A contractor who maintains steel bridges needs a wall-climbing painting robot. Rust on the towers starts in small patches. Today two people in a hanging cradle grind and paint each patch, and wind stops them on many days. The robot must climb the bare tower plate, clean a patch, coat it and measure the new paint, while an operator on the ground watches and steers. It works outdoors in sea air, among rust dust and paint mist.

A fall-arrest rope, a power and data tether and a paint hose (G1/4) come to it from outside. A power cut or a stop must leave it clinging to the plate, with its motion stopped and the paint shut off. Two people must be able to take it off the plate with hand tools and no power.

The maker builds special machines to order, two of these a year. It can pay for simple moulds and formers only, and two fitters do the assembly. This is a premium product: reliability on the wall counts for more than price.

| Need | Target or limit |
|---|---|
| Carriage, without its working reach | at most 1.8 m long, 1.1 m wide |
| Mass | at most 160 kg |
| Surface | vertical steel plate, 12 mm or thicker, paint to 0.25 mm |
| Plate out of true under the carriage | 15 mm |
| Hold against sliding, at a friction of 0.6 | at least 2.5 times its weight |
| Travel, up, down and sideways without turning | at least 5 m/min |
| Tool reach on the plate | 0.9 m past the upper edge, 0.6 m past either side |
| Load beyond the tools | 2 kg |
| Pressure of the cleaning tool | at least 20 N |
| Warning of a plate edge | 100 mm before it loses hold |
| Supply | 200 V AC, 2 kW |
| Protection | IP54 |

---

**What the wall asks**

Adding up the groups gives 140 kg, or 1373 N, and I use that for every load. The specification carries it too, since rope and hoist are chosen by it; a guess of 120 kg would leave them 20 kg short. Holding 2.5 times that at a friction of 0.6 needs 1373 × 2.5 / 0.6 = 5.7 kN of pull. The weight also tips the machine off the wall. With the centre of mass taken at 0.5 m out, 1373 × 0.5 / 0.9 = 760 N comes off the upper wheels.

**Clinging without power**

Suction at 30 kPa would need only 0.19 m², which fits. But it leaks over weld seams and lets go when the fan stops. Permanent magnets need no power. Tracks would have to skid round before each sideways move, so I choose four magnetic wheels, each steered by 90 degrees either way.

A wheel is 200 across. It has two neodymium rings, each between two mild steel yokes with 1 mm of vulcanised rubber. I estimate 1.75 kN of pull through tread and paint. Four wheels hold 4 × 1750 × 0.6 = 4.2 kN, 3.1 times the weight.

Climbing takes 1373 / 4 × 0.1 = 34 Nm a wheel. The 100 W gearmotor gives 23 Nm, and the 18:60 gears make that 77 Nm before losses; I rate it at 60. Its brake holds 31 × 60 / 18 = 103 Nm. Steering on the spot, with all the pull on the outer yokes, takes 0.6 × (1750 + 380) × 0.03 = 38 Nm on a lower wheel, against 40 rated and 80 at peak.

**Four wheels on a crooked plate**

On a rigid frame, a twisted plate lifts one wheel, and a magnet loses most of its pull across a small gap. Sprung wheels would add four suspensions. One rocking beam for the lower pair does the job with a 20 mm pin. It turns 3 degrees each way; 15 mm across the 650 track needs 1.3.

**Chassis and getting off the wall**

The frame is welded from 6061 box tube, 40 × 60 × 3 for the rails. It is sawn and welded, and then the pads are machined, so no tooling is needed. Wheelbase 900 and track 650 fit under a cover of 1550 × 980.

Four M16 jack screws stand outside the wheels both ways, so the carriage can't tip over them. Each takes 1.75 kN, 270 mm out from the rail: 473 Nm on a 30 × 60 × 3 tube would be 63 MPa at the weld. They are turned in small steps, but one screw may still take double load, and that would take the softened weld past yield. So the tube's wall is 6 mm, where double load, 945 Nm, gives 76 MPa. Bare or thicker plate pulls harder, so this is to be worked out again with the pull measured there. They lift 58 mm.

**Reaching past the body**

A gantry that covers 0.6 m past both sides would be over 2 m wide. A folding arm reaches as far from a narrow carriage. Its swing axis stands 630 above the centre and turns 100 degrees to each side. The links are 550 and 645; with a forearm of 625 the thickness probe would get only 0.89 m past the rope eyes. With the pad on the plate, the wrist lies 1119 from the swing axis and the pad's centre 1241.

Stretched sideways, the arm and load ask about 17.5 kg·m × 9.81 = 172 Nm of the swing. A 600 W motor of 1.9 Nm through a 160:1 strain wave unit gives 304 Nm before losses; I rate it at 200. A rubber-sleeved peg stops the swing 3 degrees past its range.

**Pushing the shoulder and elbow**

Another large strain wave unit at each hinge would add its weight to the arm. Electric cylinders work on a lever instead. The shoulder's lever is never under 70 mm, so 172 Nm asks at most 2.5 kN. Its motor gives 3.4 Nm at the nut, and 3.4 × 2π / 0.005 = 4.3 kN before losses on a 12 × 5 ball screw. The elbow needs about 75 Nm; 1.7 Nm at its nut gives 2.1 kN, or 102 Nm at its shortest lever of 48.

At the shoulder's peak of 330 Nm the thrust is 330 / 0.07 = 4.7 kN. Two angular contact bearings take it, and a bush and a piston guide the screw on both sides of the nut.

Each link is a cage of four 20 mm bars between milled end plates. The upper arm's bars are solid, because the forearm twists them; the forearm's are grooved 6063 profile.

**Wrist and tool head**

Three equal modules turn the wrist, each rated at 10 Nm. Head and load together ask 9 to 10 Nm at worst, so there is next to nothing to spare. One cross spindle carries a sanding pad at one end and a cup brush at the other. The spray gun and thickness probe sit beside it, so no tool is changed on the wall.

The head floats by 12 mm each way on ball bushings, between two springs that together give 6 N/mm. A sensor reads the slide, and the controller holds the pad at 23 N, which is 3.8 mm of spring.

**Making two a year**

Plates and housings outside the weldment are milled or turned from 6061, and most are anodised. Boxes, folded brackets and skirt are cut and bent from 5052 sheet, and most are powder coated. The drive gears and the cylinders' hinge pins are 42CrMo4, and the large steering gear is hard-anodised 7075. The cover is 3 mm ASA, vacuum formed over a raised tool and then routed. The gear and nozzle guards are PA12. Apart from jigs, the special tools are the cover's former and the tread mould. Motors, reducers, bearings, cameras, valves and gun are bought.

**Power, stop and cables**

The arm's motors total 1235 W and the 24 V side draws 204 W. The wheels stay braked while the arm works, so their 600 W don't add to this.

Each of two stop channels drops one contactor and one relay, and one torque-off input on every drive. Either channel takes off torque, applies the brakes and shuts the paint, with no software.

Cables cross each joint in loops longer than the joint needs. Motors and edge sensors unplug, and box units are screwed down from the lid's side.

**Order of assembly**

Weld the frame and fit the rocking beam. Screw four edge sensors to the jack screws' tubes, while no wheel covers their screws. Stack each wheel in a non-magnetic jig, and bolt the wheel units on. Then come boxes, console, jack screws, skirt, arm base, turret, cover and the camera bar. Links, cylinders and wrist modules are built on the bench and fitted from the shoulder outward; the tool head is then built up on the wrist. Cables go last.

**Check against the brief**

- Carriage size: met, about 1.58 of 1.8 m long over the rope eyes and 0.98 of 1.1 m wide.
- Mass: met on the estimate of 140 kg against 160; to be weighed.
- Surface and hold: met by calculation, 3.1 times the weight; the pull is to be tested on 12 mm painted plate, and on thick bare plate for the jack screws' tubes.
- Plate out of true: the rocking is met, 1.3 of 3 degrees, but the hold isn't shown. A wheel that doesn't sit flat pulls less: tilted so far, it stands 1.6 mm off at one edge of its 70 mm, and the four may lose only 18% of their pull. The loss is to be worked out and tested; if it is greater, the magnets must grow.
- Travel: met. 60 degrees a second on a 100 mm radius is 6.3 m/min against 5, sideways too.
- Reach: met. Swung 15 degrees off centre, the pad gets 1.05 m past the upper edge; it gets 0.75 m past the sides. The thickness probe gets less, 0.94 m and 0.63 m from the cover's edges. Measured from the rope eyes it gets 0.91 m upward.
- Load of 2 kg: met by calculation at swing, shoulder and elbow (172 of 200, 172 of 190 and 75 of 85 Nm); to be tested at the wrist, where it takes nearly all of the rating. If the weighed head asks more, larger modules must go in.
- Tool pressure: met, 23 N against 20.
- Edge warning: met at the plate's edges, but not yet at every notch. The corner sensors see an edge 130 mm ahead along and 148 across, but a notch between them would go unseen, and a wheel could run into it. So each wheel has two more sensors in line with it, one on the jack screws' tube 154 mm ahead along and one on the skirt 148 across. A notch beside their lines takes less than half of one wheel's pull, which leaves 2.7 times the weight. The controller lets the robot drive only up, down and sideways. But a notch can still pass unseen between the upper wheels, and when the robot then drives sideways, a wheel runs into it from its inner side. The other three hold 3 × 1750 × 0.6 = 3.15 kN, only 2.3 times the weight. So each wheel must get two more sensors on its inner sides, along and across, at least 100 mm from its contact. The model doesn't have these eight yet, and they hold up its release. With them the 24 V side would draw 210 W, too near its supply's 211, so a larger supply must come with them.
- Supply: to be tested. Motors and 24 V side take about 1.4 kW with the arm at full rating, and the losses of motors, drives and supplies come on top. Past 2 kW, the controller must cap the arm's power.
- Stop or power cut: magnets, brakes and valves hold and shut without power. The spindle has no brake and would run down freely. Once torque is off, a relay in its drive closes without power and brakes it through resistors, since a dead short could unscrew the sanding pad; its stopping time is to be tested.
- IP54: to be tested. The video transmitters and their RCA plugs stand outside the cover unrated, and first need a sealed housing.
- Rope, tether and hose: each has its place on the nose plate, at two M16 eyes, a keyed socket and a G1/4 inlet. The jerk of a fall on the eyes is still to be worked out.
- Watching and steering: by three cameras and the tether's Ethernet link; to be tested.
- Two a year: the tooling suits it; not costed.
- Removal by hand: to be tested. The jack screws free the magnets with a spanner, but a hoist must then hold the 140 kg. A hand chain hoist must come with the robot, but isn't among its parts yet; it is drawn tight on the rope eyes before a screw is turned.

Some weak spots stay open. The rope hangs over the strip straight above the nose, so the robot must drive aside to paint there. The brush could cut it, so within the arm's reach it is steel wire rope, and the controller stops the spindle before the arm crosses. The ball screws are bare behind a felt wiper and need bellows. The wrist's pitch axis is carried on one side only. The unbraced upper arm may twist by about half a degree, which the float and distance sensor must take up. Wrist and upper arm are both to be measured under load. Steering has no hard stop and must get one; until then only the controller protects its cable. Blackened steel needs grease in sea air.

design.py (build123d, millimetres) builds the pieces and their assembly, and ends with product, the parts list, where each made piece names the folder of its shop programs. Its other words: bodies: what moves as one, the first standing still; joins: how the copies of a body hold; joints: a tree, each at 0 in the pose drawn; stops: copies that meet at the end of a range; loops: pins that close a linkage; couples: gears, screws, belts and cables; springs: their two ends; cables: drawn only; order: each copy with the way it comes from, and how far; show: about six seconds of the product at work; stands: false if it is held, hung or bolted down; mounted: what a wall, door or bench holds; yearly: how many are made in a year; spec: the ratings, loads, sizes and flows of such a product; drives: what moves each axis; tools: tool points with their payload; tolerances: datums, sizes and fits that matter, by piece. Part 1 of 6:

FILE: design.py
"""Wall-climbing bridge painting robot: a carriage on four steered magnetic wheels under a yellow cover
with a six-axis arm that carries a sanding pad, a cup brush and a spray gun."""

import math
from contextlib import contextmanager
from functools import cache

from build123d import *


PX, NX, PY, NY, PZ, NZ = (1, 0, 0), (-1, 0, 0), (0, 1, 0), (0, -1, 0), (0, 0, 1), (0, 0, -1)
SIDES = (1, -1)


def ring(count, circle, z, first=0, x=0):
    """Points on a bolt circle."""
    turns = [math.radians(first + 360 * k / count) for k in range(count)]
    return [(x + circle / 2 * math.cos(t), circle / 2 * math.sin(t), z) for t in turns]


def corners(dx, dy, z, x=0, y=0):
    """Four points on a rectangle."""
    return [(x + i * dx, y + j * dy, z) for i in SIDES for j in SIDES]


def level(points, z):
    return [(x, y, z) for x, y, _ in points]


# ---------------------------------------------------------------- standards
PITCH = {3: 0.5, 4: 0.7, 5: 0.8, 6: 1, 8: 1.25, 10: 1.5, 12: 1.75, 16: 2}  # ISO 261 coarse
CLEAR = {3: 3.4, 4: 4.5, 5: 5.5, 6: 6.6, 8: 9, 10: 11, 16: 17.5}  # ISO 273 medium
WIDE_M6 = 7  # ISO 273 coarse, where sheet meets the weldment
SINK = {3: 6.5, 4: 8, 5: 10, 6: 11, 8: 15}  # counterbores for ISO 4762
WASHERS = {6: (6.4, 12, 1.6), 10: (10.5, 20, 2)}  # ISO 7089
BEARINGS = {"6005": (25, 47, 12), "6003": (17, 35, 10), "6000": (10, 26, 8), "6800": (10, 19, 5), "7906": (30, 47, 9)}
BUSH_D = 14  # outside of a plain bush of 12
LEAD_IN = 0.5
GROOVE = 2  # how deep a plate or bar stands in its neighbour
SLIP, TIGHT = 0.04, 0.02  # off a pilot or a running pin; the grip of a key seat or a bearing seat, half of it on journals and small bearings
SNUG, PRESS = 0.02, 0.03  # off a shaft whose rings are clamped or bonded; on a pressed pin or bush

# ---------------------------------------------------------------- pose
SWING, SHOULDER, ELBOW, WRIST_PITCH, TOOL_ROLL = 92, 65, 61, 110, 24

# ---------------------------------------------------------------- cover; on the carriage x runs across, y up, z off the wall
COVER_W, COVER_L, COVER_WALL = 980, 1550, 3
HEIGHT = COVER_L / 2
RIM, CROWN, CROWN_Y = 200, 503, -110
ARCH_R, CAMBER_R, FLAT_W = 1700, 1400, 360
CORNER_R, EDGE_R, DRAFT = 175, 130, 3
SLOT_W, SLOT_END, NOTCH_W, NOTCH_END, ROUTED_R = 300, 60, 52, 22, 10
ACCESS_HOLES, ACCESS_D = [(97, 0), (97, -233)], 22
SMALL_HOLES, SMALL_D = [(-212, -194), (-212, -263)], 7
STRIP_W, STRIP_T, STRIP_SCREWS = 28, 1.5, (8, 17, 26)  # the screws in degrees along the arch
STRIP_X, STRIP_FROM, STRIP_TURN = SLOT_W / 2 + STRIP_W / 2, 6, 50
DISC_D, DISC_T, DISC_TILT, DISC_HOLES = 135, 6, 4, corners(28, 28, 0)
PAD_D, PAD_T, PAD_SQUEEZE, HEAD_T = 100, 2, 0.4, 8
SKIRT_T, SKIRT_Z, SKIRT_H, SKIRT_INSET, SKIRT_GAP = 2, 150, 104, 6, 1
SKIRT_X, SKIRT_Y = COVER_W / 2 - SKIRT_INSET, COVER_L / 2 - SKIRT_INSET
TAB_W, TAB_T, TAB_TOP, TAB_Y, TAB_X = 36, 12, 240, 360, 60
EDGE_SENSOR_Y, EDGE_SENSOR_PITCH, EDGE_SENSOR_SUNK = 580, 20, 3  # at the corners, 130 before the wheels along and 148 across

# ---------------------------------------------------------------- chassis
TUBE_W, TUBE_H, TUBE_WALL, TUBE_R, SLIM_W = 40, 60, 3, 1, 30
RAIL_X, RAIL_TOP, RAIL_FROM, RAIL_TO = 110, 230, -600, 731
TRACK, WHEELBASE = 650, 900
PLATE_T = 12
BEAM_L, BEAM_TOP = 414, RAIL_TOP + TUBE_H
PAD_X, PAD_L, PAD_W, PAD_TOP = 167, 80, 108, BEAM_TOP + PLATE_T
PAD_HOLES, PAD_DOWELS = corners(25, 42, 0), [(0, 42, 0), (0, -42, 0)]
PIVOT_Z, PIVOT_D, BOSS_D, BOSS_L, PIVOT_GAP, ROCK = BEAM_TOP - TUBE_W / 2, 20, 32, 64, 68, 3
PIVOT_BUSH, BUFFER_D, BUFFER_H, VENT_Z = (20, 23, 21.5), 20, 14, 30
MAST_Y, POST_Y, CAP_T = 57, -373, 10
TIES = (MAST_Y, -228, -388, -505)
OUTRIGGER_Y, OUTRIGGER_TOP, BLOCK_L, BLOCK_W, BLOCK_H, BLOCK_SCREWS = 200, RAIL_TOP - TUBE_H, 12, 60, 52, 20
OUTRIGGER_L = 2 * (SKIRT_X - SKIRT_T - BLOCK_L)
JACK_X, JACK_Y, JACK_L, JACK_BLOCK = 400, 580, 180, 40  # outside the wheels both ways, so that the carriage can't tip over them
JACK_BEAM_L, JACK_BLOCK_AT, JACK_WALL = 2 * JACK_X - JACK_BLOCK, OUTRIGGER_TOP - TUBE_H, 6  # 76 MPa at the weld if one screw takes double load
JACK_FOOT_D, JACK_FOOT_H, JACK_FLATS_H, JACK_THREAD = 28, 70, 14, 22  # they lift 58, and the rocking beam drops a wheel by 19
RIVET_NUT_D, RIVET_NUT_L, RIVET_NUT_HEAD = 9, 14, 1.5  # M6 blind rivet nut
DECK_W, DECK_L, DECK_TOP = 240, 190, RAIL_TOP + PLATE_T
NOSE_W, NOSE_SCREW_X, EYE_X, EYE_Z = 370, 168, 40, 195
TETHER_AT, PAINT_AT, BOND_AT, TETHER_D = (50, 135), (-50, 135), (0, 175), 28  # on the nose plate
NOSE_GAP = SKIRT_Y - SKIRT_T - RAIL_TO - PLATE_T

# ---------------------------------------------------------------- wheel unit; z runs along the axle, x off the wall
# Through its tread and 0.25 of paint a wheel pulls 1.75 kN on 12 mm plate; at a friction of 0.6 the four hold 3.1 times the weight.
WHEEL_D, TREAD_T, DRUM_D, YOKE_W, MAGNET_W, MAGNET_D = 200, 1, 166, 10, 15, 192
TREAD_LIP_W, TREAD_LIP_H = 0.5, 1.5  # the tread turns down over both edges of its yoke
STACK, DRUM_BORE = 2 * YOKE_W + MAGNET_W, DRUM_D - 8
LIP_D, LIP_T, WEB_T, WHEEL_BOLTS, HUB_D, HUB_L = 186, 5, 10, 136, 44, 28
AXLE_D, KEY_W, KEY_H, KEY_SEAT, WHEEL_KEY, GEAR_KEY = 25, 8, 7, 4, 56, 32  # DIN 6885; at 60 N m the flanks bear 33 and 67 MPa
FORK_IN, FORK_T, FORK_W, FORK_SCREW = 44, 14, 84, 32
FORK_OUT, BEARING_OUT = FORK_IN + FORK_T, FORK_IN + BEARINGS["6005"][2]
DRIVE_M, PINION_Z, IDLER_Z, WHEEL_Z, FACE, GEAR_HUB = 2, 18, 30, 60, 12, 8
GEAR_AT = FORK_OUT + 2
WHEEL_GEAR_L, WHEEL_GEAR_HUB = 34, 40
GEAR_END, PINION_END = GEAR_AT + WHEEL_GEAR_L, GEAR_AT + FACE + GEAR_HUB
IDLER_X = DRIVE_M * (WHEEL_Z + IDLER_Z) / 2
MOTOR_X = IDLER_X + DRIVE_M * (IDLER_Z + PINION_Z) / 2
HEAD_PILOT, HEAD_BOLTS, HEAD_SHAFT, STEER_SUNK = 32, 44, 12, 6
GUARD_SCREWS, GUARD_TOP, GUARD_WALL, GUARD_BACK_T = [(66, 35, 0), (66, -35, 0)], PINION_END + 4.5, 2.5, 1
SCRAPER_T, SCRAPER_GAP, SCRAPER_SCREWS = 2, 1, (102, 118)
STEER_M, STEER_Z, STEER_GEAR_AT = 1.5, 108, 272
STEER_X = STEER_M * (STEER_Z + PINION_Z) / 2
FORK_TOP = STEER_GEAR_AT + GROOVE - WHEEL_D / 2
FORK_BOLTS = corners(FORK_IN + FORK_T / 2, FORK_SCREW, FACE)
RING_BORE, RING_MID, RING_D, RING_H, RING_INNER, RING_OUTER = 35, 64, 95, 16, 49, 80
RING_AT = PAD_TOP + GROOVE - RING_H - 1
PAD_IN = TRACK / 2 - PAD_X
PORT_FROM, PORT_X, PORT_W, PORT_H, PORT_Z, PORT_T = 28, 70, 54, 40, 26, 2  # the bracket that holds the drive motor's plug in the open

# ---------------------------------------------------------------- boxes and console
BOX_X, BOX_W, BOX_L, BOX_H, BOX_T, MOUNT_H = 300, 280, 470, 118, 1.5, 20
BOX_FEET = corners(110, OUTRIGGER_Y, 0)
LID_H, LID_GAP, GASKET_T, GASKET_SQUEEZE, LID_SCREW_Y, LID_SCREW_Z = 24, 0.2, 3, 1, 150, 104
FAN_Y, FAN_W, FAN_H, FILTER_MAT_H, FAN_HOLE, FAN_SCREWS = 110, 140, 52, 24, 116, corners(52.5, 52.5, 0)  # 120 mm fan
GLAND_Z, HIGH_GLAND_Z, GLAND_PITCH, EARTH_AT, EARTH_WASHER = 62, 78, 32, (32, 200, 0), 0.5
GLAND_X, LOW_GLAND_Z = [GLAND_PITCH * (k - 3.5) for k in range(8)], GLAND_Z - GLAND_PITCH  # each cable has a gland of its own
ARM_GLANDS = [(x, BOX_L / 2, GLAND_Z) for x in GLAND_X]
UPPER_GLANDS = [(x, BOX_L / 2, LOW_GLAND_Z) for x in GLAND_X[1:]]
LOWER_GLANDS = [(x, -BOX_L / 2, GLAND_Z) for x in GLAND_X] + [(x, -BOX_L / 2, LOW_GLAND_Z) for x in GLAND_X[3:6]]
SIDE_GLANDS = [(-BOX_W / 2, -52 - GLAND_PITCH * k, HIGH_GLAND_Z) for k in range(3)]
CONTROL_GLANDS = ARM_GLANDS + UPPER_GLANDS + LOWER_GLANDS + SIDE_GLANDS
MAINS_GLAND = (96, BOX_L / 2, LOW_GLAND_Z)
POWER_GLANDS = [(GLAND_X[k], -BOX_L / 2, z) for k, z in ((7, GLAND_Z), (3, LOW_GLAND_Z), (3, GLAND_Z), (7, LOW_GLAND_Z), (5, HIGH_GLAND_Z))] + [MAINS_GLAND]
DRIVE_PITCH, SWITCH_PITCH = 66, 54
SERVO_DRIVES = [(DRIVE_PITCH * (k - 1.5), 95) for k in range(4)]
COMPUTER_AT, BOARD_AT, BOARD_W, BOARD_L, BOARD_T, BOARD_Z = (-68, -82), (62, -95), 100, 150, 1.6, 8
BOARD_HOLES = [(s * 45, y, 0) for s in SIDES for y in (-70, -11, 70)]
MAIN_SUPPLY_AT, LOGIC_SUPPLY_AT, MAINS_FILTER_AT = (-58, 43), (75, -2), (94, 140)
MAIN_FUSE_AT, *CONTACTORS = [(SWITCH_PITCH * k - 32, -160) for k in range(3)]
CHOPPER_AT, PRECHARGE_AT, FUSE_BLOCK_AT = (-92, -156), (127, -125), (-50, -186)
UNIT_SIZES = {"Servo drive": (60, 150, 90), "Computer": (110, 130, 45), "Main supply": (140, 290, 41), "Logic supply": (97, 159, 30),
              "Mains filter": (50, 85, 40), "Contactor": (45, 77, 56), "Main fuse": (26, 70, 56), "Brake chopper": (86, 68, 56), "Fuse block": (56, 44, 36),
              "Precharge resistor": (16, 50, 16)}
# Every unit is screwed down by two feet, and has its heavy terminals on top, so that it is wired and changed from the lid's side.
UNIT_FOOT_W, UNIT_FOOT_L, UNIT_FOOT_T, UNIT_SCREW = 16, 14, 2, 8
TERMINAL_D, TERMINAL_H, TERMINAL_THREAD, SWITCH_POLES = 14, 6, 11, [(0, 22), (0, -22)]  # M5
TERMINALS = {"Servo drive": [(-15, -37), (15, -60)], "Main supply": [(-4, -100), (46, -100)], "Main fuse": SWITCH_POLES, "Contactor": SWITCH_POLES}
BUS_W, BUS_T, RING_LUG_T, RING_LUG_L, RING_LUG_Z = 12, 2, 1.1, 26, 5.2  # 24 mm2 of copper; lugs DIN 46234 5-10
CONSOLE_W, CONSOLE_L, CONSOLE_Y, CONSOLE_TOP, CONSOLE_FOOT, CONSOLE_T = 180, 310, 265, 384, 36, 2  # a little low, to clear the ram of the brake
CONSOLE_SCREW_Y = 130
CONSOLE_SCREWS = corners(RAIL_X, CONSOLE_SCREW_Y, 0)
VALVES, VALVE_SCREWS, FILTER_AT = [(0, 95), (0, 0)], [(18, 0, 0), (-18, 0, 0)], (0, -110)

# ---------------------------------------------------------------- crossbar, booms and lower bracket
BAR_W, BAR_H, BAR_T, BAR_Z = 256, 72, 10, 530
MAST_HOLES, BOOM_HOLES, BOOM_SMALL_HOLES = corners(8, 20, 0), corners(17, 18, 0, x=95), corners(13, 8, 0, x=108)
BOOM_T, BOOM_W, BOOM_FOOT_W, BOOM_FROM, BOOM_BEND, BOOM_R, BOOM_SPLAY, BOOM_L = 8, 36, 52, 66, 130, 10, 50, 335
BOOM_CLIPS, BOOM_PIVOT = (40, 135, 235), 12
BRACKET_T, BRACKET_R, TILT_W, TILT_L, TILT_H, TILT_HOLE = 4, 4, 28, 80, 42, 29
CAMERA_D, CAMERA_L, CAMERA_BOSS, CAMERA_AIMS = 36, 82, 22, ((10, 0), (0, 194))  # pan and tilt, right and left
LOW_W, LOW_H, LOW_T, LOW_Y, LOW_Z = 290, 90, 8, -402, 557
POST_HOLES, LOW_HOLES = [(9, 0, 0), (-9, 0, 0)], corners(20, 27, 0, x=101)
WING_FROM, WING_X, WING_H, WING_W, WING_HOLES_Y = 70, 165, 52, 76, 26
SENDER_W, SENDER_L, SENDER_T, SENDER_Z, SENDER_HOLES = 85, 145, 40, 578, [(-2, -13, 0), (16, -13, 0)]
HANGER_AT, HANGER_L, HANGER_TILT = (-2, -22), 100, -12
COUPLER_L, COUPLER_H, COUPLER_T = 24, 18, 14
SPLITTER_AT, SPLITTER_HOLES, STRAPS = (36, -30), [(0, 22, 0), (0, 0, 0)], (-136, -101, -60, -38, 136)

# ---------------------------------------------------------------- arm base and turret
SWING_Y, SHOULDER_Z = 630, 505
BASE_D, BASE_FOOT_D, BASE_BOLTS, BASE_PILOT, BASE_H, BASE_FLOOR = 138, 184, 160, 100, 80, 54
BASE_DOWELS = ring(2, BASE_BOLTS, 0)
SWING_MOTOR_BOLTS, SWING_PILOT, SWING_SHAFT = 70, 50, 14  # 60 mm servo flange
REDUCER_PILOT, REDUCER_BOLTS, REDUCER_FLANGE, REDUCER_D, REDUCER_H, OUTPUT_D, OUTPUT_BOLTS = 113, 125, 14, 110, 52, 80, 60
TURRET_AT, TURRET_T, TURRET_R = DECK_TOP + BASE_H + REDUCER_H - GROOVE, 14, 95
TURRET_TOP = TURRET_AT + TURRET_T
CHEEK_T, TURRET_CHEEK_IN, TURRET_CHEEK_W, TURRET_SCREWS = 12, 70, 76, (-28, 0, 28)
FOOT_PIN, FOOT_SCREWS = (110, -72), (78, 110)
SWING_STOP, PEG_X, PEG_D, PEG_L, PEG_BUFFER_D, PEG_BUFFER_L, SECTOR_R, SECTOR_T = 103, -84, 20, 34, 28, 16, 92, 10  # 3 degrees past the swing's range
PEG_FOOT_D, PEG_SCREW, PEG_THREAD = 28, 10, 17  # its screw is of class 12.9, drawn to 33 kN

# ---------------------------------------------------------------- links; x runs along the link, z along its hinge
UPPER_L, FORE_L = 550, 645
PROFILE, PROFILE_R, PROFILE_CORE = 20, 2.5, 5
BARS = corners(28, 42, 0)
# The forearm twists the upper arm, so its bars are solid under shallow grooves. Drawn to 33 kN, an M10 keeps a bar's end shut to 93 N m;
# the twist of work asks 21, and a snag at the swing's peak torque 78. The forearm's M6 are drawn to 12 kN.
BAR_GROOVE_W, BAR_GROOVE, UPPER_SCREW, FORE_SCREW, BAR_SCREW_L = 6, 1.5, 10, 6, 30
BAR_GRIPS, BAR_THREADS = {UPPER_SCREW: 6, FORE_SCREW: 11.5}, {UPPER_SCREW: 25, FORE_SCREW: 22}  # under a sunk screw's washer, and in the bar
LINK_W, LINK_H, LINK_T, FORE_H, FORE_T, WRIST_T = 80, 114, 20, 108, 22, 12
ROOT_AT, END_AT, FORE_AT, WRIST_AT = 58, 400, 75, 545
UPPER_BAR, FORE_BAR = END_AT - ROOT_AT - 2 * (LINK_T - GROOVE), WRIST_AT - FORE_AT - FORE_T - WRIST_T + 2 * GROOVE
CHEEK_IN, EDGE_SCREW, LUG_SCREWS, LUG_T = LINK_H / 2 - GROOVE, 12, (12, -24), 20
SHOULDER_REACH, SHOULDER_OUT, ELBOW_REACH, ELBOW_OUT = 78, 50, 96, 30  # a lug's pin, beside the link and off its plate
SHOULDER_ROOT, ELBOW_ROOT = 34, 44  # where a lug's fork leaves its foot; the shoulder's lets the cylinder's case run up to its bumper
SHAFT_D, COLLAR_D, SPACER_L, SLEEVE_D, SHOULDER_BOLTS, ELBOW_BOLTS = 17, 22, 5, 32, 62, 50
SHOULDER_CAP_D, SHOULDER_CAP_H, NECK_D, NECK_H, ENCODER_BOLTS, STUB_D, STUB_L = 80, 28, 40, 36, 24, 8, 76
ELBOW_CAP_D, ELBOW_CAP_H, ELBOW_DRUM_D = 64, 10, 56
LEVER_T, LEVER_H, LEVER_GAP, LEVER_WEB, TAIL = 24, 76, 42, 45, 114
FORE_CHEEK_T, LEVER_SCREWS, LEVER_END_SCREW, FORE_CHEEK_SCREW, TAIL_HOLES = 14, (58, -21), 12, 10, (-60, -88)
POLE_X, POLE_D, POLE_WALL, POLE_L, SOCKET_D, SOCKET_H, SOCKET_FLOOR = -82, 22, 4, 370, 42, 44, 16
GRIP_D, GRIP_L, POLE_HEAD_D, POLE_HEAD_H, POLE_HEAD_BORE, POLE_PAN, POLE_TILT = 30, 115, 34, 52, 32, 90, 0
# Under 70 at the shoulder the controller keeps the elbow open by 45, clear of the shoulder cylinder.
SHOULDER_RANGE, ELBOW_RANGE, SWING_RANGE = (0, 100), (30, 150), (-100, 100)

# ---------------------------------------------------------------- electric cylinders; z runs from the lid's outer face to the screw's eye
PIN_D, EYE_D, EYE_T, ROD_EYE_L, CLEVIS_T, CLEVIS_GAP, EAR_R = 12, 30, 20, 36, 40, 20.6, 14
# Spherical plain bearing GE 12 (ISO 12240-1): it lets an eye tilt by a degree; the eye's flat cheeks take the screw's torque.
EYE_BORE, EYE_RACE_W, EYE_BALL_W, EYE_BALL_FACE, EYE_SHOULDER = 22, 7, 10, 15, 19
GUARD_D, GUARD_BORE, GUARD_FROM, GUARD_THREAD, GUARD_THREAD_L, SPIGOT_L = 28, 18, 16, 24, 7.5, 14
# The screw is guided on both sides of its nut, 49 apart at the least: by a bush in the case's nose, and by a piston in the reamed guard tube.
GUARD_PILOT, GUARD_RELIEF, GUARD_NOSE_D, GUARD_NOSE_L, GUIDE_BORE, GUIDE_L = 27, 2.5, 21.5, 23, 18.5, 215
PISTON_L, PISTON_GRIP, GUIDE_BUSH_L = 12, 7.5, 10
CYLINDER_M, CYLINDER_Z, CYLINDER_FACE = 1, 48, 10
CYLINDER_X = CYLINDER_M * CYLINDER_Z
CASE_R, LID_T, CASE_T, CAVITY_R, CAVITY_H, NUT_DRUM_D, CASE_END = 35, 22, 16, 26.5, 12.5, 56, 86
CASE_SCREWS, CASE_DOWELS = corners(CYLINDER_X / 2 + 22, 22, 0, x=CYLINDER_X / 2), [(CYLINDER_X / 2, s * 27, 0) for s in SIDES]
NUT_FROM, NUT_TO, NUT_D, NUT_BODY, NUT_NOSE, NOSE_D = 13, 70, 24, 26, 8, 18
SHIM_T, WIPER_D, WIPER_T = 0.3, 20, 4
SCREW_D, SCREW_LEAD, SCREW_L, BUMPER_D, BUMPER_L = 12, 5, 259, 24, 6
SCREW_STUD, SCREW_TIP_D, SCREW_TIP_L, LOCK_PIN_D, SCREW_TAIL_D, SCREW_TAIL_L = 11, 6.5, 7, 3, 8, 3.5  # the screw's turned ends
CYLINDER_MOTOR_D, ELBOW_MOTOR_L, MOTOR_SUNK, CYLINDER_PILOT, CYLINDER_BOLTS, CYLINDER_SHAFT = 45, 122, 10, 24, 35, 8
SHOULDER_MOTOR_D, SHOULDER_MOTOR_L = 52, 180
SHOULDER_LID, ELBOW_LID = 211, 296  # from the tube's pin to the lid

# ---------------------------------------------------------------- wrist module; z = 0 is where it seats
MODULE_D, MODULE_FLANGE_D, MODULE_FLANGE_T, MODULE_PILOT, MODULE_BOLTS = 50, 64, 5, 44, 56
STATOR_D, STATOR_L, ROTOR_D, ROTOR_SEAT, MODULE_BODY, SHIELD_T, MODULE_CAP = 38, 16, 23, 12.5, 20, 6, 26
MODULE_TIES, BRAKE_BOLTS, BRAKE_L, LEAD_HOLE, TAIL_D = ring(2, 44, 0), ring(2, 25, 0), 12, (0, 14, 0), 6
ROTOR_ROOM, ROTOR_GAP, ROTOR_COLLAR, ROTOR_COLLAR_L = 26, 1, 15, 2  # the rotor seats on a collar, and the housing's floor is relieved before it
GEARING_L, MODULE_OUT = 23, 31
FLANGE_D, FLANGE_BOLTS, FLANGE_RECESS = 40, 31.5, 20  # ISO 9409-1-31.5-4-M5
PITCH_SEAT, ROLL_SEAT, MOUNT_T, WRIST_BASE_W, WRIST_BASE_SCREW, MOUNT_SCREW = -74, 27, 10, 52, 14, 26
WRIST_BASE_AT = WRIST_AT - FORE_L + MODULE_OUT - GROOVE
TOOL_CHEEK_AT = PITCH_SEAT + MODULE_OUT - GROOVE
MOUNT_R = -(TOOL_CHEEK_AT + PLATE_T)

# ---------------------------------------------------------------- tool head; x runs along the spindle, y to the gun
HEAD_AT, HEAD_IN, SIDE_T, GEARBOX = 122, 38, 5, 60
HEAD_OUT = HEAD_IN + SIDE_T
SLIDE_FROM, SLIDE_T, SLIDE_L, FLOAT = ROLL_SEAT + MODULE_OUT - GROOVE - HEAD_AT, 28, 88, 12
SLIDE_W, SPRING_ROOM, SPRING_RIB, SPRING_Z = 2 * (HEAD_IN - FLOAT), 40, 4, -45.5
ROD_D, ROD_FIT, ROD_Y, ROD_Z, ROD_BUSH = 8, 0.01, 31, -50, (8, 15, 24)  # g6 shafts in linear ball bushings LM8UU
# The two opposed springs give 6 N/mm, so the head's 42 N take 7 of its 12 mm. The slide's sensor tells the controller where the tools are
# and how hard they press; it holds the pad at 23 N, which asks 0.4 of the spindle's 0.6 N m. The bushings' seals damp the slide.
SPRING_D, SPRING_WIRE, SPRING_FREE, SPRING_COILS = 14, 1.6, 50, 10
SPRING_L = HEAD_IN - SPRING_RIB / 2
TARGET_D, TARGET_T, SLIDE_SENSOR_Y, SLIDE_SENSOR_W, SLIDE_SENSOR_T = 6, 3, 57, 22, 12  # the magnet in the block, and its sensor
SLIDE_SENSOR_SCREWS = [(SLIDE_SENSOR_Y + s * 5.5, ROD_Z) for s in SIDES]
SPINDLE_D, SPINDLE_L, NOSE_OD, NOSE_L, NOSE_PILOT, NOSE_BOLTS = 10, 256, 46, 35, 20, 36
NOSE_SUNK_IN, WAIST_D, STALK_FLATS, STALK_FLATS_L = 4, 9.9, 15, 10
CHUCK_AT, CHUCK_L, CHUCK_D, STALK_L, STALK_D, COUPLING_D, COUPLING_L, SHANK_D = 108, 54, 19, 82, 11, 18, 30, 6
SENSOR_W, SENSOR_Y, SENSOR_Z, SENSOR_L, SENSOR_H = 40, 40, 54, 58, 38
SENSOR_SCREWS = [(SENSOR_Y + s * 18, SENSOR_Z) for s in SIDES]
GUN_PLATE_Y, GUN_PLATE_T, GUN_PLATE_L, GUN_SCREWS, GUN_PLATE_SCREWS = 74, 8, 64, [(14, 0, 0), (-14, 0, 0)], (-22, 22)
GUN_L, AIR_CAP_D, AIR_CAP_L, CAGE_D, CAGE_L, CAGE_COLLAR, INSERT_L = 44, 34, 16, 68, 50, 12, 8
PROBE_BAR_Y, PROBE_BAR_T, PROBE_Z, PROBE_SCREWS = -29, 10, 54, (42, 58)
HOLDER_Y, HOLDER_Z, HOLDER_W, HOLDER_SCREWS, PROBE_TIP = -8, 67, 26, (-6, 6), 104  # the probe's tip stands 29 proud of the side plates
PLUGS, PLUG_Z, BRUSH_AT = (-124, -145), 40, 181


# ---------------------------------------------------------------- features
UP, DOWN = (Align.CENTER, Align.CENTER, Align.MIN), (Align.CENTER, Align.CENTER, Align.MAX)
CUT = Mode.SUBTRACT


def faces_at(points, way):
    """Places at the points, with z along the way."""
    return [Location(Plane(p, z_dir=way)) for p in points]


def block(x, y, z, mode=Mode.ADD):
    """A box between pairs of limits."""
    with Locations(Vector(*(sum(pair) / 2 for pair in (x, y, z)))):
        Box(*(abs(b - a) for a, b in (x, y, z)), mode=mode)


def boss(points, way, d, height):
    with Locations(*faces_at(points, way)):
        Cylinder(d / 2, height, align=UP)


def drill(points, way, d, depth):
    """Holes from the face that looks along the way."""
    if points:
        with Locations(*faces_at(points, way)):
            Cylinder(d / 2, depth, align=DOWN, mode=CUT)


def bore(points, way, d, depth):
    """Fitted holes with a lead-in."""
    drill(points, way, d, depth)
    with Locations(*faces_at(points, way)):
        Cone(d / 2 - LEAD_IN, d / 2 + LEAD_IN, 2 * LEAD_IN, align=DOWN, mode=CUT)


def tap(points, way, size, depth):
    """Blind threads, drilled three pitches deeper."""
    drill(points, way, size, depth)
    drill(points, way, size - PITCH[size], depth + 3 * PITCH[size])


def counterbore(points, way, size, depth, sunk):
    drill(points, way, CLEAR[size], depth)
    drill(points, way, SINK[size], sunk)


def turned(start, outside, inside=(), edge=LEAD_IN):
    """The half section of a round piece: steps of (diameter, length) up from z = start, outside and in, with its edges chamfered."""
    def side(steps):
        z, points = start, []
        for d, length in steps:
            points += [Vector(d / 2, z), Vector(d / 2, z + length)]
            z += length
        return points

    rim = side(outside) + side(inside or [(0, sum(length for _, length in outside))])[::-1]
    points = []
    for a, b, c in zip(rim[-1:] + rim[:-1], rim, rim[1:] + rim[:1]):
        if edge and b.X > 0 and (b - a).cross(c - b).Z > 0 and min((b - a).length, (c - b).length) > 2.2 * edge:
            points += [b + (a - b).normalized() * edge, b + (c - b).normalized() * edge]
        else:
            points.append(b)
    return Plane.XZ * Face(Wire.make_polygon(points))


def facing_up(edges):
    face = Face(Wire(edges))
    return face if face.normal_at().Z > 0 else -face


def outline(*circles, on=Plane.XY):
    """The outline that runs anticlockwise round circles (x, y, r); r = 0 is a sharp corner and a negative r a hollow."""
    normals = []
    for (x1, y1, r1), (x2, y2, r2) in zip(circles, circles[1:] + circles[:1]):
        normals.append(math.atan2(y2 - y1, x2 - x1) - math.acos((r1 - r2) / math.hypot(x2 - x1, y2 - y1)))
    spot = lambda c, a: (c[0] + c[2] * math.cos(a), c[1] + c[2] * math.sin(a))
    edges = []
    for c, after, come, go in zip(circles, circles[1:] + circles[:1], normals[-1:] + normals[:-1], normals):
        sweep = (go - come) % math.tau - (math.tau if c[2] < 0 else 0)
        if c[2]:
            edges.append(Edge.make_three_point_arc(spot(c, come), spot(c, come + sweep / 2), spot(c, go)))
        edges.append(Edge.make_line(spot(c, go), spot(after, go)))
    return on * facing_up(edges)


def rounded(w, h, r, x=0, y=0, on=Plane.XY):
    """A rectangle with round corners."""
    return outline(*[(x + i * (w / 2 - r), y + j * (h / 2 - r), r) for i, j in ((1, -1), (1, 1), (-1, 1), (-1, -1))], on=on)


def folded(start, heading, thickness, moves, on=Plane.XZ):
    """The section of bent sheet along its middle line: moves are lengths, or (angle to the left, inside radius)."""
    at, lines = Vector(start), {1: [], -1: []}
    left = lambda angle: Vector(0, 1).rotate(Axis.Z, angle)
    ends = [(at + left(heading) * thickness / 2, at - left(heading) * thickness / 2)]
    for move in moves:
        if isinstance(move, tuple):
            angle, radius = move[0], math.copysign(move[1] + thickness / 2, move[0])
            centre = at + left(heading) * radius
            for s in SIDES:
                lines[s].append(Edge.make_three_point_arc(*[centre - left(heading + angle * k / 2) * (radius - s * thickness / 2) for k in range(3)]))
            heading += angle
            at = centre - left(heading) * radius
        else:
            to = at + left(heading - 90) * move
            for s in SIDES:
                lines[s].append(Edge.make_line(*[p + left(heading) * s * thickness / 2 for p in (at, to)]))
            at = to
    ends.append((at + left(heading) * thickness / 2, at - left(heading) * thickness / 2))
    return on * facing_up(lines[1] + lines[-1] + [Edge.make_line(*end) for end in ends])


def backlash(module):
    return 0.05 * module


def teeth(module, count, z=0):
    """An involute spur gear of 20 degrees, with a tooth on +x."""
    pitch, pressure = module * count / 2, math.radians(20)
    base, tip, root = pitch * math.cos(pressure), pitch + module, pitch - 1.25 * module
    involute = lambda a: math.tan(a) - a
    half = lambda r: (math.pi * module / 2 - backlash(module)) / (2 * pitch) + involute(pressure) - involute(math.acos(min(base / r, 1)))
    spot = lambda r, a: (r * math.cos(a), r * math.sin(a), z)
    flank, step, edges = (max(base, root), pitch + module / 10, tip), math.tau / count, []
    for k in range(count):
        a = k * step
        for s in SIDES:
            edges.append(Edge.make_three_point_arc(*[spot(r, a + s * half(r)) for r in flank]))
            if base > root:
                edges.append(Edge.make_line(spot(root, a + s * half(root)), spot(base, a + s * half(base))))
        edges.append(Edge.make_three_point_arc(*[spot(tip, a + s * half(tip)) for s in (-1, 0, 1)]))
        edges.append(Edge.make_three_point_arc(spot(root, a + half(root)), spot(root, a + step / 2), spot(root, a + step - half(root))))
    return facing_up(edges)


KEYS = {8: (2, 1.0), 10: (3, 1.4), 12: (4, 1.8), 14: (5, 2.3), 25: (8, 3.3)}  # DIN 6885: width, and depth in the hub


def keyway(d, z):
    block((0, d / 2 + KEYS[d][1]), (-KEYS[d][0] / 2, KEYS[d][0] / 2), z, CUT)


def shaft_key(d, z):
    block((0, d / 2 + KEYS[d][1] - 0.2), (-KEYS[d][0] / 2 + 0.01, KEYS[d][0] / 2 - 0.01), z)


def flat(d, z, mode=CUT):
    """The flat on a shaft, or what meets it in a hub."""
    block((d / 2 - d / 10, d / 2 + 0.1), (-0.3 * d, 0.3 * d), z, mode)


# ---------------------------------------------------------------- chassis: welded aluminium tube
def tube(w, h, length, wall=TUBE_WALL):
    """Box tube along z, from 0."""
    with BuildSketch() as section:
        RectangleRounded(w, h, TUBE_R)
        Rectangle(w - 2 * wall, h - 2 * wall, mode=CUT)
    extrude(section.sketch, length)


RAIL_L, TIE_L = RAIL_TO - RAIL_FROM, 2 * RAIL_X - TUBE_W
MAST_L, LOW_POST_L = BAR_Z - CAP_T - RAIL_TOP, LOW_Z - CAP_T - RAIL_TOP
HEAD_UNDER = COVER_WALL + PAD_T - PAD_SQUEEZE + 0.7 + HEAD_T  # the arch falls 0.7 across the pad
DISC_POST_L = CROWN - ARCH_R + (ARCH_R - HEAD_UNDER) * math.cos(math.radians(DISC_TILT)) - RAIL_TOP
DISC_POST_Y = CROWN_Y - (ARCH_R - HEAD_UNDER) * math.sin(math.radians(DISC_TILT))
RAIL_HOLES = [(0, TUBE_H / 2, CONSOLE_Y + s * CONSOLE_SCREW_Y - RAIL_FROM) for s in SIDES]


@cache
def make_rail():
    with BuildPart() as part:
        tube(TUBE_W, TUBE_H, RAIL_L)
        drill(RAIL_HOLES, PY, RIVET_NUT_D, TUBE_WALL)
    return part.part


@cache
def make_tie():
    with BuildPart() as part:
        tube(TUBE_H, TUBE_W, TIE_L)
    return part.part


@cache
def make_upper_beam():
    with BuildPart() as part:
        tube(TUBE_W, TUBE_H, BEAM_L)
    return part.part


@cache
def make_rocking_beam():
    with BuildPart() as part:
        tube(TUBE_H, TUBE_W, BEAM_L)
        drill([(TUBE_H / 2, 0, BEAM_L / 2)], PX, BOSS_D, TUBE_H)
    return part.part


@cache
def make_outrigger():
    with BuildPart() as part:
        tube(TUBE_W, TUBE_W, OUTRIGGER_L)
        drill([(0, TUBE_W / 2, OUTRIGGER_L / 2 + s * BOX_X + x) for s in SIDES for x, y, _ in BOX_FEET if y > 0], PY, RIVET_NUT_D, TUBE_WALL)
    return part.part


@cache
def make_jack_beam():
    """Carries two edge sensors on its outer side, x; their screws pass through it."""
    high = SKIRT_Z - OUTRIGGER_TOP + TUBE_H / 2
    seats = [(-SLIM_W / 2, high, JACK_BEAM_L / 2 + s * TRACK / 2 + i * EDGE_SENSOR_PITCH / 2) for s in SIDES for i in SIDES]
    with BuildPart() as part:
        tube(SLIM_W, TUBE_H, JACK_BEAM_L, JACK_WALL)
        drill([(0, -TUBE_H / 2, JACK_BEAM_L / 2)], NY, 4, JACK_WALL)
        counterbore(seats, NX, 4, SLIM_W, EDGE_SENSOR_SUNK)
    return part.part


@cache
def make_mast():
    with BuildPart() as part:
        tube(TUBE_W, TUBE_H, MAST_L)
        drill([(0, -TUBE_H / 2, VENT_Z)], NY, 4, TUBE_WALL)
    return part.part


@cache
def make_lower_post():
    with BuildPart() as part:
        tube(TUBE_W, SLIM_W, LOW_POST_L)
        drill([(0, SLIM_W / 2, VENT_Z)], PY, 4, TUBE_WALL)
    return part.part


@cache
def make_cover_post():
    with BuildPart() as part:
        tube(TUBE_W, SLIM_W, DISC_POST_L + 5)
        split(bisect_by=Plane(Pos(0, 0, DISC_POST_L) * Rot(DISC_TILT, 0, 0)), keep=Keep.BOTTOM)
        drill([(0, SLIM_W / 2, VENT_Z)], PY, 4, TUBE_WALL)
    return part.part


@cache
def make_mast_cap():
    with BuildPart() as part:
        extrude(rounded(TUBE_W, TUBE_H, 1), CAP_T)
        drill(level(MAST_HOLES, CAP_T), PZ, 5, CAP_T)
    return part.part


@cache
def make_post_cap():
    with BuildPart() as part:
        extrude(rounded(TUBE_W, SLIM_W, 1), CAP_T)
        drill(level(POST_HOLES, CAP_T), PZ, 5, CAP_T)
    return part.part


@cache
def make_post_head():
    with BuildPart() as part:
        Cylinder(PAD_D / 2, HEAD_T, align=UP)
        drill(level(DISC_HOLES, HEAD_T), PZ, 5, HEAD_T)
    return part.part


@cache
def make_beam_pad():
    with BuildPart() as part:
        extrude(rounded(PAD_L, PAD_W, 6), PLATE_T)
        drill(level(PAD_HOLES, PLATE_T), PZ, 8, PLATE_T)
        bore(level(PAD_DOWELS, PLATE_T), PZ, 6, PLATE_T)
    return part.part


@cache
def make_deck():
    with BuildPart() as part:
        extrude(rounded(DECK_W, DECK_L, 10), PLATE_T)
        bore([(0, 0, PLATE_T)], PZ, BASE_PILOT, PLATE_T)
        drill(ring(8, BASE_BOLTS, PLATE_T, 22.5), PZ, 8, PLATE_T)
        bore(level(BASE_DOWELS, PLATE_T), PZ, 6, PLATE_T)
    return part.part


@cache
def make_nose_plate():
    side = RAIL_X + TUBE_W / 2 + 8
    half = [(*TETHER_AT, 28), (NOSE_W / 2 - 15, SKIRT_Z, 15), (side - 6, RAIL_TOP + 2, 6)]
    with BuildPart() as part:
        extrude(outline(*half, *[(-x, y, r) for x, y, r in half[::-1]]), PLATE_T)
        drill([(s * EYE_X, EYE_Z, PLATE_T) for s in SIDES], PZ, CLEAR[16], PLATE_T)
        drill([(s * NOSE_SCREW_X, SKIRT_Z, PLATE_T) for s in SIDES], PZ, 6, PLATE_T)
        drill([(*TETHER_AT, PLATE_T)], PZ, TETHER_D + 0.6, PLATE_T)
        drill([(*PAINT_AT, PLATE_T)], PZ, CLEAR[16], PLATE_T)
        drill([(*BOND_AT, 0)], NZ, 4, PLATE_T)
    return part.part


@cache
def make_outrigger_block():
    """Ends an outrigger and carries the skirt, on its face at z = 0."""
    with BuildPart() as part:
        extrude(rounded(BLOCK_W, BLOCK_H, 3), -BLOCK_L)
        drill([(s * BLOCK_SCREWS, 0, 0) for s in SIDES], PZ, 6, BLOCK_L)
    return part.part


@cache
def make_jack_block():
    """Ends a jack beam; its lower end is bored clear of the bolt."""
    with BuildPart() as part:
        extrude(rounded(JACK_BLOCK, SLIM_W, 1), TUBE_H)
        drill([(0, 0, TUBE_H)], PZ, 16, TUBE_H)
        drill([(0, 0, 0)], NZ, CLEAR[16], TUBE_H / 2)
    return part.part


@cache
def make_pivot_lug(locked=False):
    high = PIVOT_Z - RAIL_TOP
    with BuildPart() as part:
        extrude(outline((35, -high, 0), (0, 0, 22), (-35, -high, 0)), PLATE_T)
        bore([(0, 0, PLATE_T)], PZ, PIVOT_D, PLATE_T)
        if locked:
            drill([(0, 22, PLATE_T / 2)], PY, 6, 22)
    return part.part


def make_locking_lug():
    return make_pivot_lug(True)


@cache
def make_pivot_boss():
    with BuildPart() as part:
        revolve(turned(-BOSS_L / 2, [(BOSS_D - 0.2, BOSS_L)], [(PIVOT_BUSH[1], BOSS_L)]), Axis.Z)
    return part.part


CLIP_PLAY, PIVOT_GRIP = 0.2, PIVOT_GAP + 2 * PLATE_T
CLIP_16, CLIP_12, CLIP_10 = (12, 23, 1.3), (10, 20, 1.2), (8, 16, 1)  # DIN 6799: groove, outside, thickness
PIVOT_END, PIVOT_WASHER = 16, (17, 30, 3)  # ISO 7089


@cache
def make_pivot_pin():
    with BuildPart() as part:
        end = [(PIVOT_END, LEAD_IN + PIVOT_WASHER[2] + CLIP_PLAY), (CLIP_16[0], CLIP_16[2] + 0.05), (PIVOT_END, 3)]
        steps = [(28, 4), (PIVOT_D - SLIP, PIVOT_GRIP - LEAD_IN), *end]
        revolve(turned(-PIVOT_GRIP / 2 - 4, steps, edge=0), Axis.Z)
        shoulders = part.faces().filter_by(Axis.Z).sort_by(Axis.Z)
        chamfer([shoulders[k].outer_wire().edge() for k in (0, 2, -1)], LEAD_IN)
    return part.part


@cache
def make_jack_foot():
    """Parked tight against its block; a 24 mm spanner reaches its flats under the skirt and screws it out to the wall."""
    r, flats = JACK_FOOT_D / 2, NUTS[16][0] / 2
    with BuildPart() as part:
        revolve(turned(0, [(JACK_FOOT_D, JACK_FOOT_H)], edge=1), Axis.Z)
        tap([(0, 0, JACK_FOOT_H)], PZ, 16, JACK_THREAD + 3)
        for s in SIDES:
            block((s * flats, s * r), (-r, r), (0, JACK_FLATS_H), CUT)
    return part.part


def washer(outer, hole, length):
    with BuildPart() as part:
        revolve(turned(0, [(outer, length)], [(hole, length)]), Axis.Z)
    return part.part


@cache
def make_nose_spacer():
    return washer(16, CLEAR[6], NOSE_GAP)


# ---------------------------------------------------------------- wheel unit
YOKE_REBATE = (WHEEL_D - 2 * (TREAD_T + TREAD_LIP_H), TREAD_LIP_W)
YOKE_RIM = [YOKE_REBATE, (WHEEL_D - 2 * TREAD_T, YOKE_W - 2 * TREAD_LIP_W), YOKE_REBATE]


@cache
def make_yoke():
    with BuildPart() as part:
        revolve(turned(0, YOKE_RIM, [(DRUM_D, YOKE_W)], 0), Axis.Z)
        chamfer(part.edges().filter_by(GeomType.CIRCLE).group_by(SortBy.RADIUS)[0], LEAD_IN)
    return part.part


@cache
def make_tread():
    """Vulcanised in a mould on the yoke's blasted and primed rim."""
    with BuildPart() as part:
        revolve(turned(0, [(WHEEL_D, YOKE_W)], YOKE_RIM, 0), Axis.Z)
    return part.part


@cache
def make_wheel_flange():
    """Two, back to back, carry the yokes and magnets; each has three screws and three threads."""
    with BuildPart() as part:
        revolve(turned(0, [(DRUM_D - 0.1, STACK), (LIP_D, LIP_T)], [(0, WEB_T), (DRUM_BORE, STACK + LIP_T - WEB_T)]), Axis.Z)
        boss([(0, 0, WEB_T)], PZ, HUB_D, HUB_L - WEB_T)
        bore([(0, 0, 0)], NZ, AXLE_D, HUB_L)
        bore([(0, 0, HUB_L)], PZ, AXLE_D, HUB_L)
        drill(ring(6, 92, WEB_T), PZ, 38, WEB_T)
        drill(ring(3, WHEEL_BOLTS, WEB_T, 30), PZ, CLEAR[6], WEB_T)
        drill(ring(3, WHEEL_BOLTS, WEB_T, 90), PZ, 6, WEB_T)
        keyway(AXLE_D, (0, HUB_L))
    return part.part


AXLE_FROM, AXLE_TO, GEAR_KEY_AT = 0.5 - BEARING_OUT, GEAR_END - 0.5, GEAR_AT + 0.5 + GEAR_KEY / 2


@cache
def make_axle():
    with BuildPart() as part:
        revolve(turned(AXLE_FROM, [(AXLE_D - SNUG, AXLE_TO - AXLE_FROM)]), Axis.Z)
        tap([(0, 0, AXLE_FROM)], NZ, 8, 19)
        tap([(0, 0, AXLE_TO)], PZ, 8, 19)
        for z, length in ((0, WHEEL_KEY), (GEAR_KEY_AT, GEAR_KEY)):
            with BuildSketch(Plane((AXLE_D / 2 - KEY_SEAT, 0, z), x_dir=PZ, z_dir=PX)):
                SlotOverall(length, KEY_W - TIGHT)
            extrude(amount=KEY_SEAT, mode=CUT)
    return part.part


@cache
def make_axle_spacer():
    return washer(32, AXLE_D + 0.2, FORK_IN - HUB_L)


@cache
def make_gear_spacer():
    return washer(32, AXLE_D + 0.2, GEAR_AT - BEARING_OUT)


@cache
def make_axle_washer():
    return washer(32, CLEAR[8], 4)


def fork_plate(edge):
    """From its inner face at z = 0, with the wheel bearing's seat and, in one edge, the scraper's threads."""
    extrude(outline((0, 0, 34), (60, 8 - FORK_W / 2, 8), (FORK_TOP, -FORK_W / 2, 0), (FORK_TOP, FORK_W / 2, 0), (60, FORK_W / 2 - 8, 8)), FORK_T)
    bore([(0, 0, 0)], NZ, BEARINGS["6005"][1] - TIGHT, BEARINGS["6005"][2])
    drill([(0, 0, 0)], NZ, 41, FORK_T)
    tap([(FORK_TOP, s * FORK_SCREW, FORK_T / 2) for s in SIDES], PX, 6, 17)
    tap([(x, edge * FORK_W / 2, FORK_T / 2) for x in SCRAPER_SCREWS], (0, edge, 0), 4, 9.5)


@cache
def make_drive_plate():
    with BuildPart() as part:
        fork_plate(1)
        bore([(MOTOR_X, 0, 0)], NZ, HEAD_PILOT, FORK_T)
        counterbore(ring(4, HEAD_BOLTS, FORK_T, 45, MOTOR_X), PZ, 4, FORK_T, 4.5)
        bore([(IDLER_X, 0, FORK_T)], PZ, PIN_D, FORK_T)
        drill(level(GUARD_SCREWS, FORK_T), PZ, 4, FORK_T)
        drill([(52, 0, 0)], NZ, 36, FORK_T)
    return part.part


@cache
def make_idle_plate():
    with BuildPart() as part:
        fork_plate(-1)
        extrude(rounded(100, 46, 9, x=MOTOR_X + 22), FORK_T, mode=CUT)
        drill([(68, 0, 0)], NZ, 44, FORK_T)
    return part.part


SCRAPER_HOLES = [(x, s * (FORK_IN + FORK_T / 2), 0) for x in SCRAPER_SCREWS for s in SIDES]

@cache
def make_scraper():
    """Combs rust and bristles off the treads, and out of the grooves over the magnets; y runs along the axle."""
    reach = lambda d: math.sqrt((d / 2 + SCRAPER_GAP) ** 2 - (FORK_W / 2) ** 2)
    edge, top = reach(WHEEL_D), SCRAPER_SCREWS[1] + 8
    with BuildPart() as part:
        extrude(rounded(top - edge, 2 * FORK_OUT, 2, x=(top + edge) / 2), SCRAPER_T)
        for s in SIDES:
            extrude(rounded(12, MAGNET_W - 2 * SCRAPER_GAP, 1, reach(MAGNET_D) + 6, s * STACK / 2), SCRAPER_T)
        drill(SCRAPER_HOLES, NZ, CLEAR[4], SCRAPER_T)
    return part.part


@cache
def make_wheel_gear():
    with BuildPart() as part:
        extrude(teeth(DRIVE_M, WHEEL_Z), FACE)
        boss([(0, 0, FACE)], PZ, WHEEL_GEAR_HUB, WHEEL_GEAR_L - FACE)
        bore([(0, 0, 0)], NZ, AXLE_D, WHEEL_GEAR_L)
        drill(ring(6, 76, FACE, 30), PZ, 30, FACE)
        keyway(AXLE_D, (0, WHEEL_GEAR_L))
    return part.part


@cache
def make_idler_gear():
    with BuildPart() as part:
        extrude(teeth(DRIVE_M, IDLER_Z), FACE)
        bore([(0, 0, FACE)], PZ, BUSH_D, FACE)
        drill(ring(6, 34, FACE), PZ, 12, FACE)
    return part.part


PINION_HUBS = {"Drive pinion": 24, "Steering pinion": 22}


def pinion(module, hub):
    with BuildPart() as part:
        extrude(teeth(module, PINION_Z), FACE)
        boss([(0, 0, FACE)], PZ, hub, GEAR_HUB)
        bore([(0, 0, 0)], NZ, HEAD_SHAFT, FACE + GEAR_HUB)
        keyway(HEAD_SHAFT, (0, FACE + GEAR_HUB))
        drill([(-hub / 2, 0, FACE + GEAR_HUB / 2)], NX, 4, hub / 2)
    return part.part


@cache
def make_drive_pinion():
    return pinion(DRIVE_M, PINION_HUBS["Drive pinion"])


@cache
def make_steering_pinion():
    return pinion(STEER_M, PINION_HUBS["Steering pinion"])


@cache
def make_idler_pin():
    with BuildPart() as part:
        steps = [(PIN_D + PRESS, 12), (20, GEAR_AT - FORK_OUT), (PIN_D - SLIP, FACE + CLIP_PLAY), (CLIP_12[0], CLIP_12[2] + 0.05), (PIN_D - SLIP, 2.5)]
        revolve(turned(-12, steps), Axis.Z)
    return part.part


GEAR_ROOM = [(x, 0, DRIVE_M * (z / 2 + 1) + 3) for x, z in ((0, WHEEL_Z), (MOTOR_X, PINION_Z))]
GUARD_GRIP, GUARD_HOLE = 10, 36


@cache
def make_gear_guard():
    high = GUARD_TOP - FORK_OUT - GUARD_BACK_T
    with BuildPart() as part:
        extrude(outline(*[(x, y, r + GUARD_WALL) for x, y, r in GEAR_ROOM]), high)
        fillet(part.faces().sort_by(Axis.Z)[-1].edges(), 4)
        extrude(outline(*GEAR_ROOM), high - GUARD_WALL, mode=CUT)
        boss(GUARD_SCREWS, PZ, 11, high - GUARD_WALL)
        counterbore(level(GUARD_SCREWS, high), PZ, 4, high, high - GUARD_GRIP + GUARD_BACK_T)
        drill([(0, 0, high)], PZ, WHEEL_GEAR_HUB + 2, GUARD_WALL)
    return part.part


@cache
def make_guard_back():
    """Closes the guard where the wheel gear stands beyond the drive plate."""
    with BuildPart() as part:
        extrude(outline((0, 0, GEAR_ROOM[0][2] + GUARD_WALL), (75, -44, 3), (75, 44, 3)), GUARD_BACK_T)
        drill([(0, 0, 0)], NZ, GUARD_HOLE, GUARD_BACK_T)
        drill(GUARD_SCREWS, NZ, CLEAR[4], GUARD_BACK_T)
    return part.part


@cache
def make_steering_gear():
    """The fork's crown, with the steering teeth on its rim."""
    seat = RING_AT - STEER_GEAR_AT
    with BuildPart() as part:
        extrude(teeth(STEER_M, STEER_Z), FACE)
        revolve(turned(FACE, [(RING_MID - 2, seat - FACE), (RING_BORE - SLIP, 3)], edge=0), Axis.Z)
        chamfer(part.faces().sort_by(Axis.Z)[-1].edges(), LEAD_IN)
        bore([(0, 0, 0)], NZ, 26, seat + 3)
        drill(ring(6, RING_INNER, seat), PZ, 5, seat)
        drill(FORK_BOLTS, PZ, CLEAR[6], FACE)
        drill([(0, s * 54, FACE) for s in SIDES], PZ, 34, FACE)
        with BuildSketch():
            with Locations(*[(s * (FORK_IN + FORK_T / 2), 0) for s in SIDES]):
                SlotCenterToCenter(FORK_W, FORK_T + 0.1, rotation=90)
        extrude(amount=GROOVE, mode=CUT)
    return part.part


@cache
def make_steering_plate():
    end = PAD_IN + PAD_L / 2 - 6
    with BuildPart() as part:
        extrude(outline((0, 0, PAD_W / 2), (end, 6 - PAD_W / 2, 6), (end, PAD_W / 2 - 6, 6)), PLATE_T)
        bore([(0, 0, 0)], NZ, RING_D, GROOVE)
        drill([(0, 0, 0)], NZ, RING_MID + 2, PLATE_T)
        drill(ring(6, RING_OUTER, 0), NZ, CLEAR[5], PLATE_T)
        drill([(STEER_X, 0, PLATE_T)], PZ, DRIVE_HEAD_D + 1, STEER_SUNK)
        bore([(STEER_X, 0, PLATE_T - STEER_SUNK)], PZ, HEAD_PILOT, PLATE_T)
        drill(ring(4, HEAD_BOLTS, 0, 45, STEER_X), NZ, CLEAR[4], PLATE_T)
        drill([(PAD_IN + x, y, 0) for x, y, _ in PAD_HOLES], NZ, CLEAR[8], PLATE_T)
        bore([(PAD_IN + x, y, 0) for x, y, _ in PAD_DOWELS], NZ, 6, PLATE_T)
        extrude(rounded(56, 50, 12, x=PAD_IN), PLATE_T, mode=CUT)
    return part.part


@cache
def make_socket_bracket():
    """Stands on the steering plate under two of the ring's screws; the steering axis is x = 0."""
    t = PORT_T
    with BuildPart() as part:
        extrude(folded((PORT_FROM, t / 2), 0, t, [PORT_X - PORT_FROM - 2 * t, (90, t), PORT_H - 2 * t]), PORT_W / 2, both=True)
        drill(ring(6, RING_OUTER, 0, -30)[:2], NZ, CLEAR[5], t)
        drill([(PORT_X, 0, PORT_Z)], PX, 16.2, t)
    return part.part


# ---------------------------------------------------------------- cover and skirt
def on_arch(degrees, x=0):
    """A place on the cover's skin, so many degrees up the arch from its crown."""
    return Pos(x, CROWN_Y, CROWN - ARCH_R) * Rot(-degrees, 0, 0) * Pos(0, 0, ARCH_R)


def holes_on(frame, points):
    """Where points of a frame lie, and the way that it faces."""
    return [(frame * Pos(p)).position for p in points], Plane(frame).z_dir


@cache
def dome(wall):
    """The cover's body, that far inside its skin, running on below the rim."""
    below, sweep = 100, math.radians(15)
    flare = below * math.tan(math.radians(DRAFT)) - wall
    camber, top = CAMBER_R - wall, CROWN - wall
    x, z = FLAT_W / 2 + camber * math.sin(sweep), top - camber * (1 - math.cos(sweep))
    with BuildPart() as part:
        with BuildSketch(Plane.XY.offset(RIM - below)):
            RectangleRounded(COVER_W + 2 * flare, COVER_L + 2 * flare, CORNER_R + flare)
        extrude(amount=CROWN, taper=DRAFT)
        with BuildSketch(Plane.XZ.offset(-CROWN_Y)):
            with BuildLine():
                Line((-FLAT_W / 2, top), (FLAT_W / 2, top))
                for s in SIDES:
                    TangentArc((s * FLAT_W / 2, top), (s * x, z), tangent=(s, 0))
                Polyline((x, z), (x, -below), (-x, -below), (-x, z))
            make_face()
        revolve(axis=Axis((0, CROWN_Y, CROWN - ARCH_R), PX), mode=Mode.INTERSECT)
        roof = [edge for face in part.faces() if face.normal_at().Z > 0.5 for edge in face.edges()]
        fillet([edge for edge in roof if roof.count(edge) == 1], EDGE_R - wall)
    return part.part


POST_WINDOW = (TUBE_W + 12, SLIM_W + 12)


@cache
def make_cover():
    skin, room = dome(0), dome(COVER_WALL)
    with BuildPart() as part:
        add(skin)
        add(room, mode=CUT)
        split(bisect_by=Plane.XY.offset(RIM))
        r = ROUTED_R
        slot = [(SLOT_W / 2 - r, SLOT_END + r, r), (SLOT_W / 2, COVER_L, 0), (-SLOT_W / 2, COVER_L, 0), (r - SLOT_W / 2, SLOT_END + r, r)]
        extrude(outline(*slot), 2 * CROWN, mode=CUT)
        extrude(rounded(NOTCH_W, 2 * (SLOT_END - NOTCH_END), r, y=SLOT_END), 2 * CROWN, mode=CUT)
        extrude(rounded(*POST_WINDOW, r, y=POST_Y), 2 * CROWN, mode=CUT)
        drill([(x, y, CROWN) for x, y in ACCESS_HOLES], PZ, ACCESS_D, 50)
        drill([(x, y, CROWN) for x, y in SMALL_HOLES], PZ, SMALL_D, 50)
        drill(*holes_on(on_arch(-DISC_TILT), DISC_HOLES), SMALL_D, 10)
        for angle in STRIP_SCREWS:
            drill(*holes_on(on_arch(angle), [(s * STRIP_X, 0, 1) for s in SIDES]), 5, 10)
    return part.part


def arch_end():
    """Degrees up the arch at which it runs into the cover's round top edge."""
    lean, low, high = math.radians(DRAFT), 0, 40
    while high - low > 1e-7:
        a = (low + high) / 2
        y, z = CROWN_Y + (ARCH_R - EDGE_R) * math.sin(math.radians(a)), CROWN - ARCH_R + (ARCH_R - EDGE_R) * math.cos(math.radians(a))
        low, high = (a, high) if (COVER_L / 2 - y) * math.cos(lean) - (z - RIM) * math.sin(lean) > EDGE_R else (low, a)
    return low


@cache
def make_slot_strip():
    start = (on_arch(STRIP_FROM) * Pos(0, 0, STRIP_T / 2)).position
    with BuildPart() as part:
        moves = [(STRIP_FROM - arch_end(), ARCH_R), (-STRIP_TURN, EDGE_R)]
        extrude(folded((start.Y, start.Z), -STRIP_FROM, STRIP_T, moves, Plane.YZ), STRIP_W / 2, both=True)
        for angle in STRIP_SCREWS:
            drill(*holes_on(on_arch(angle), [(0, 0, STRIP_T + 1)]), CLEAR[4], 5)
    return part.part


@cache
def make_round_plate():
    with BuildPart() as part:
        revolve(turned(0, [(DISC_D, DISC_T)]), Axis.Z)
        drill(level(DISC_HOLES, DISC_T), PZ, CLEAR[5], DISC_T)
    return part.part
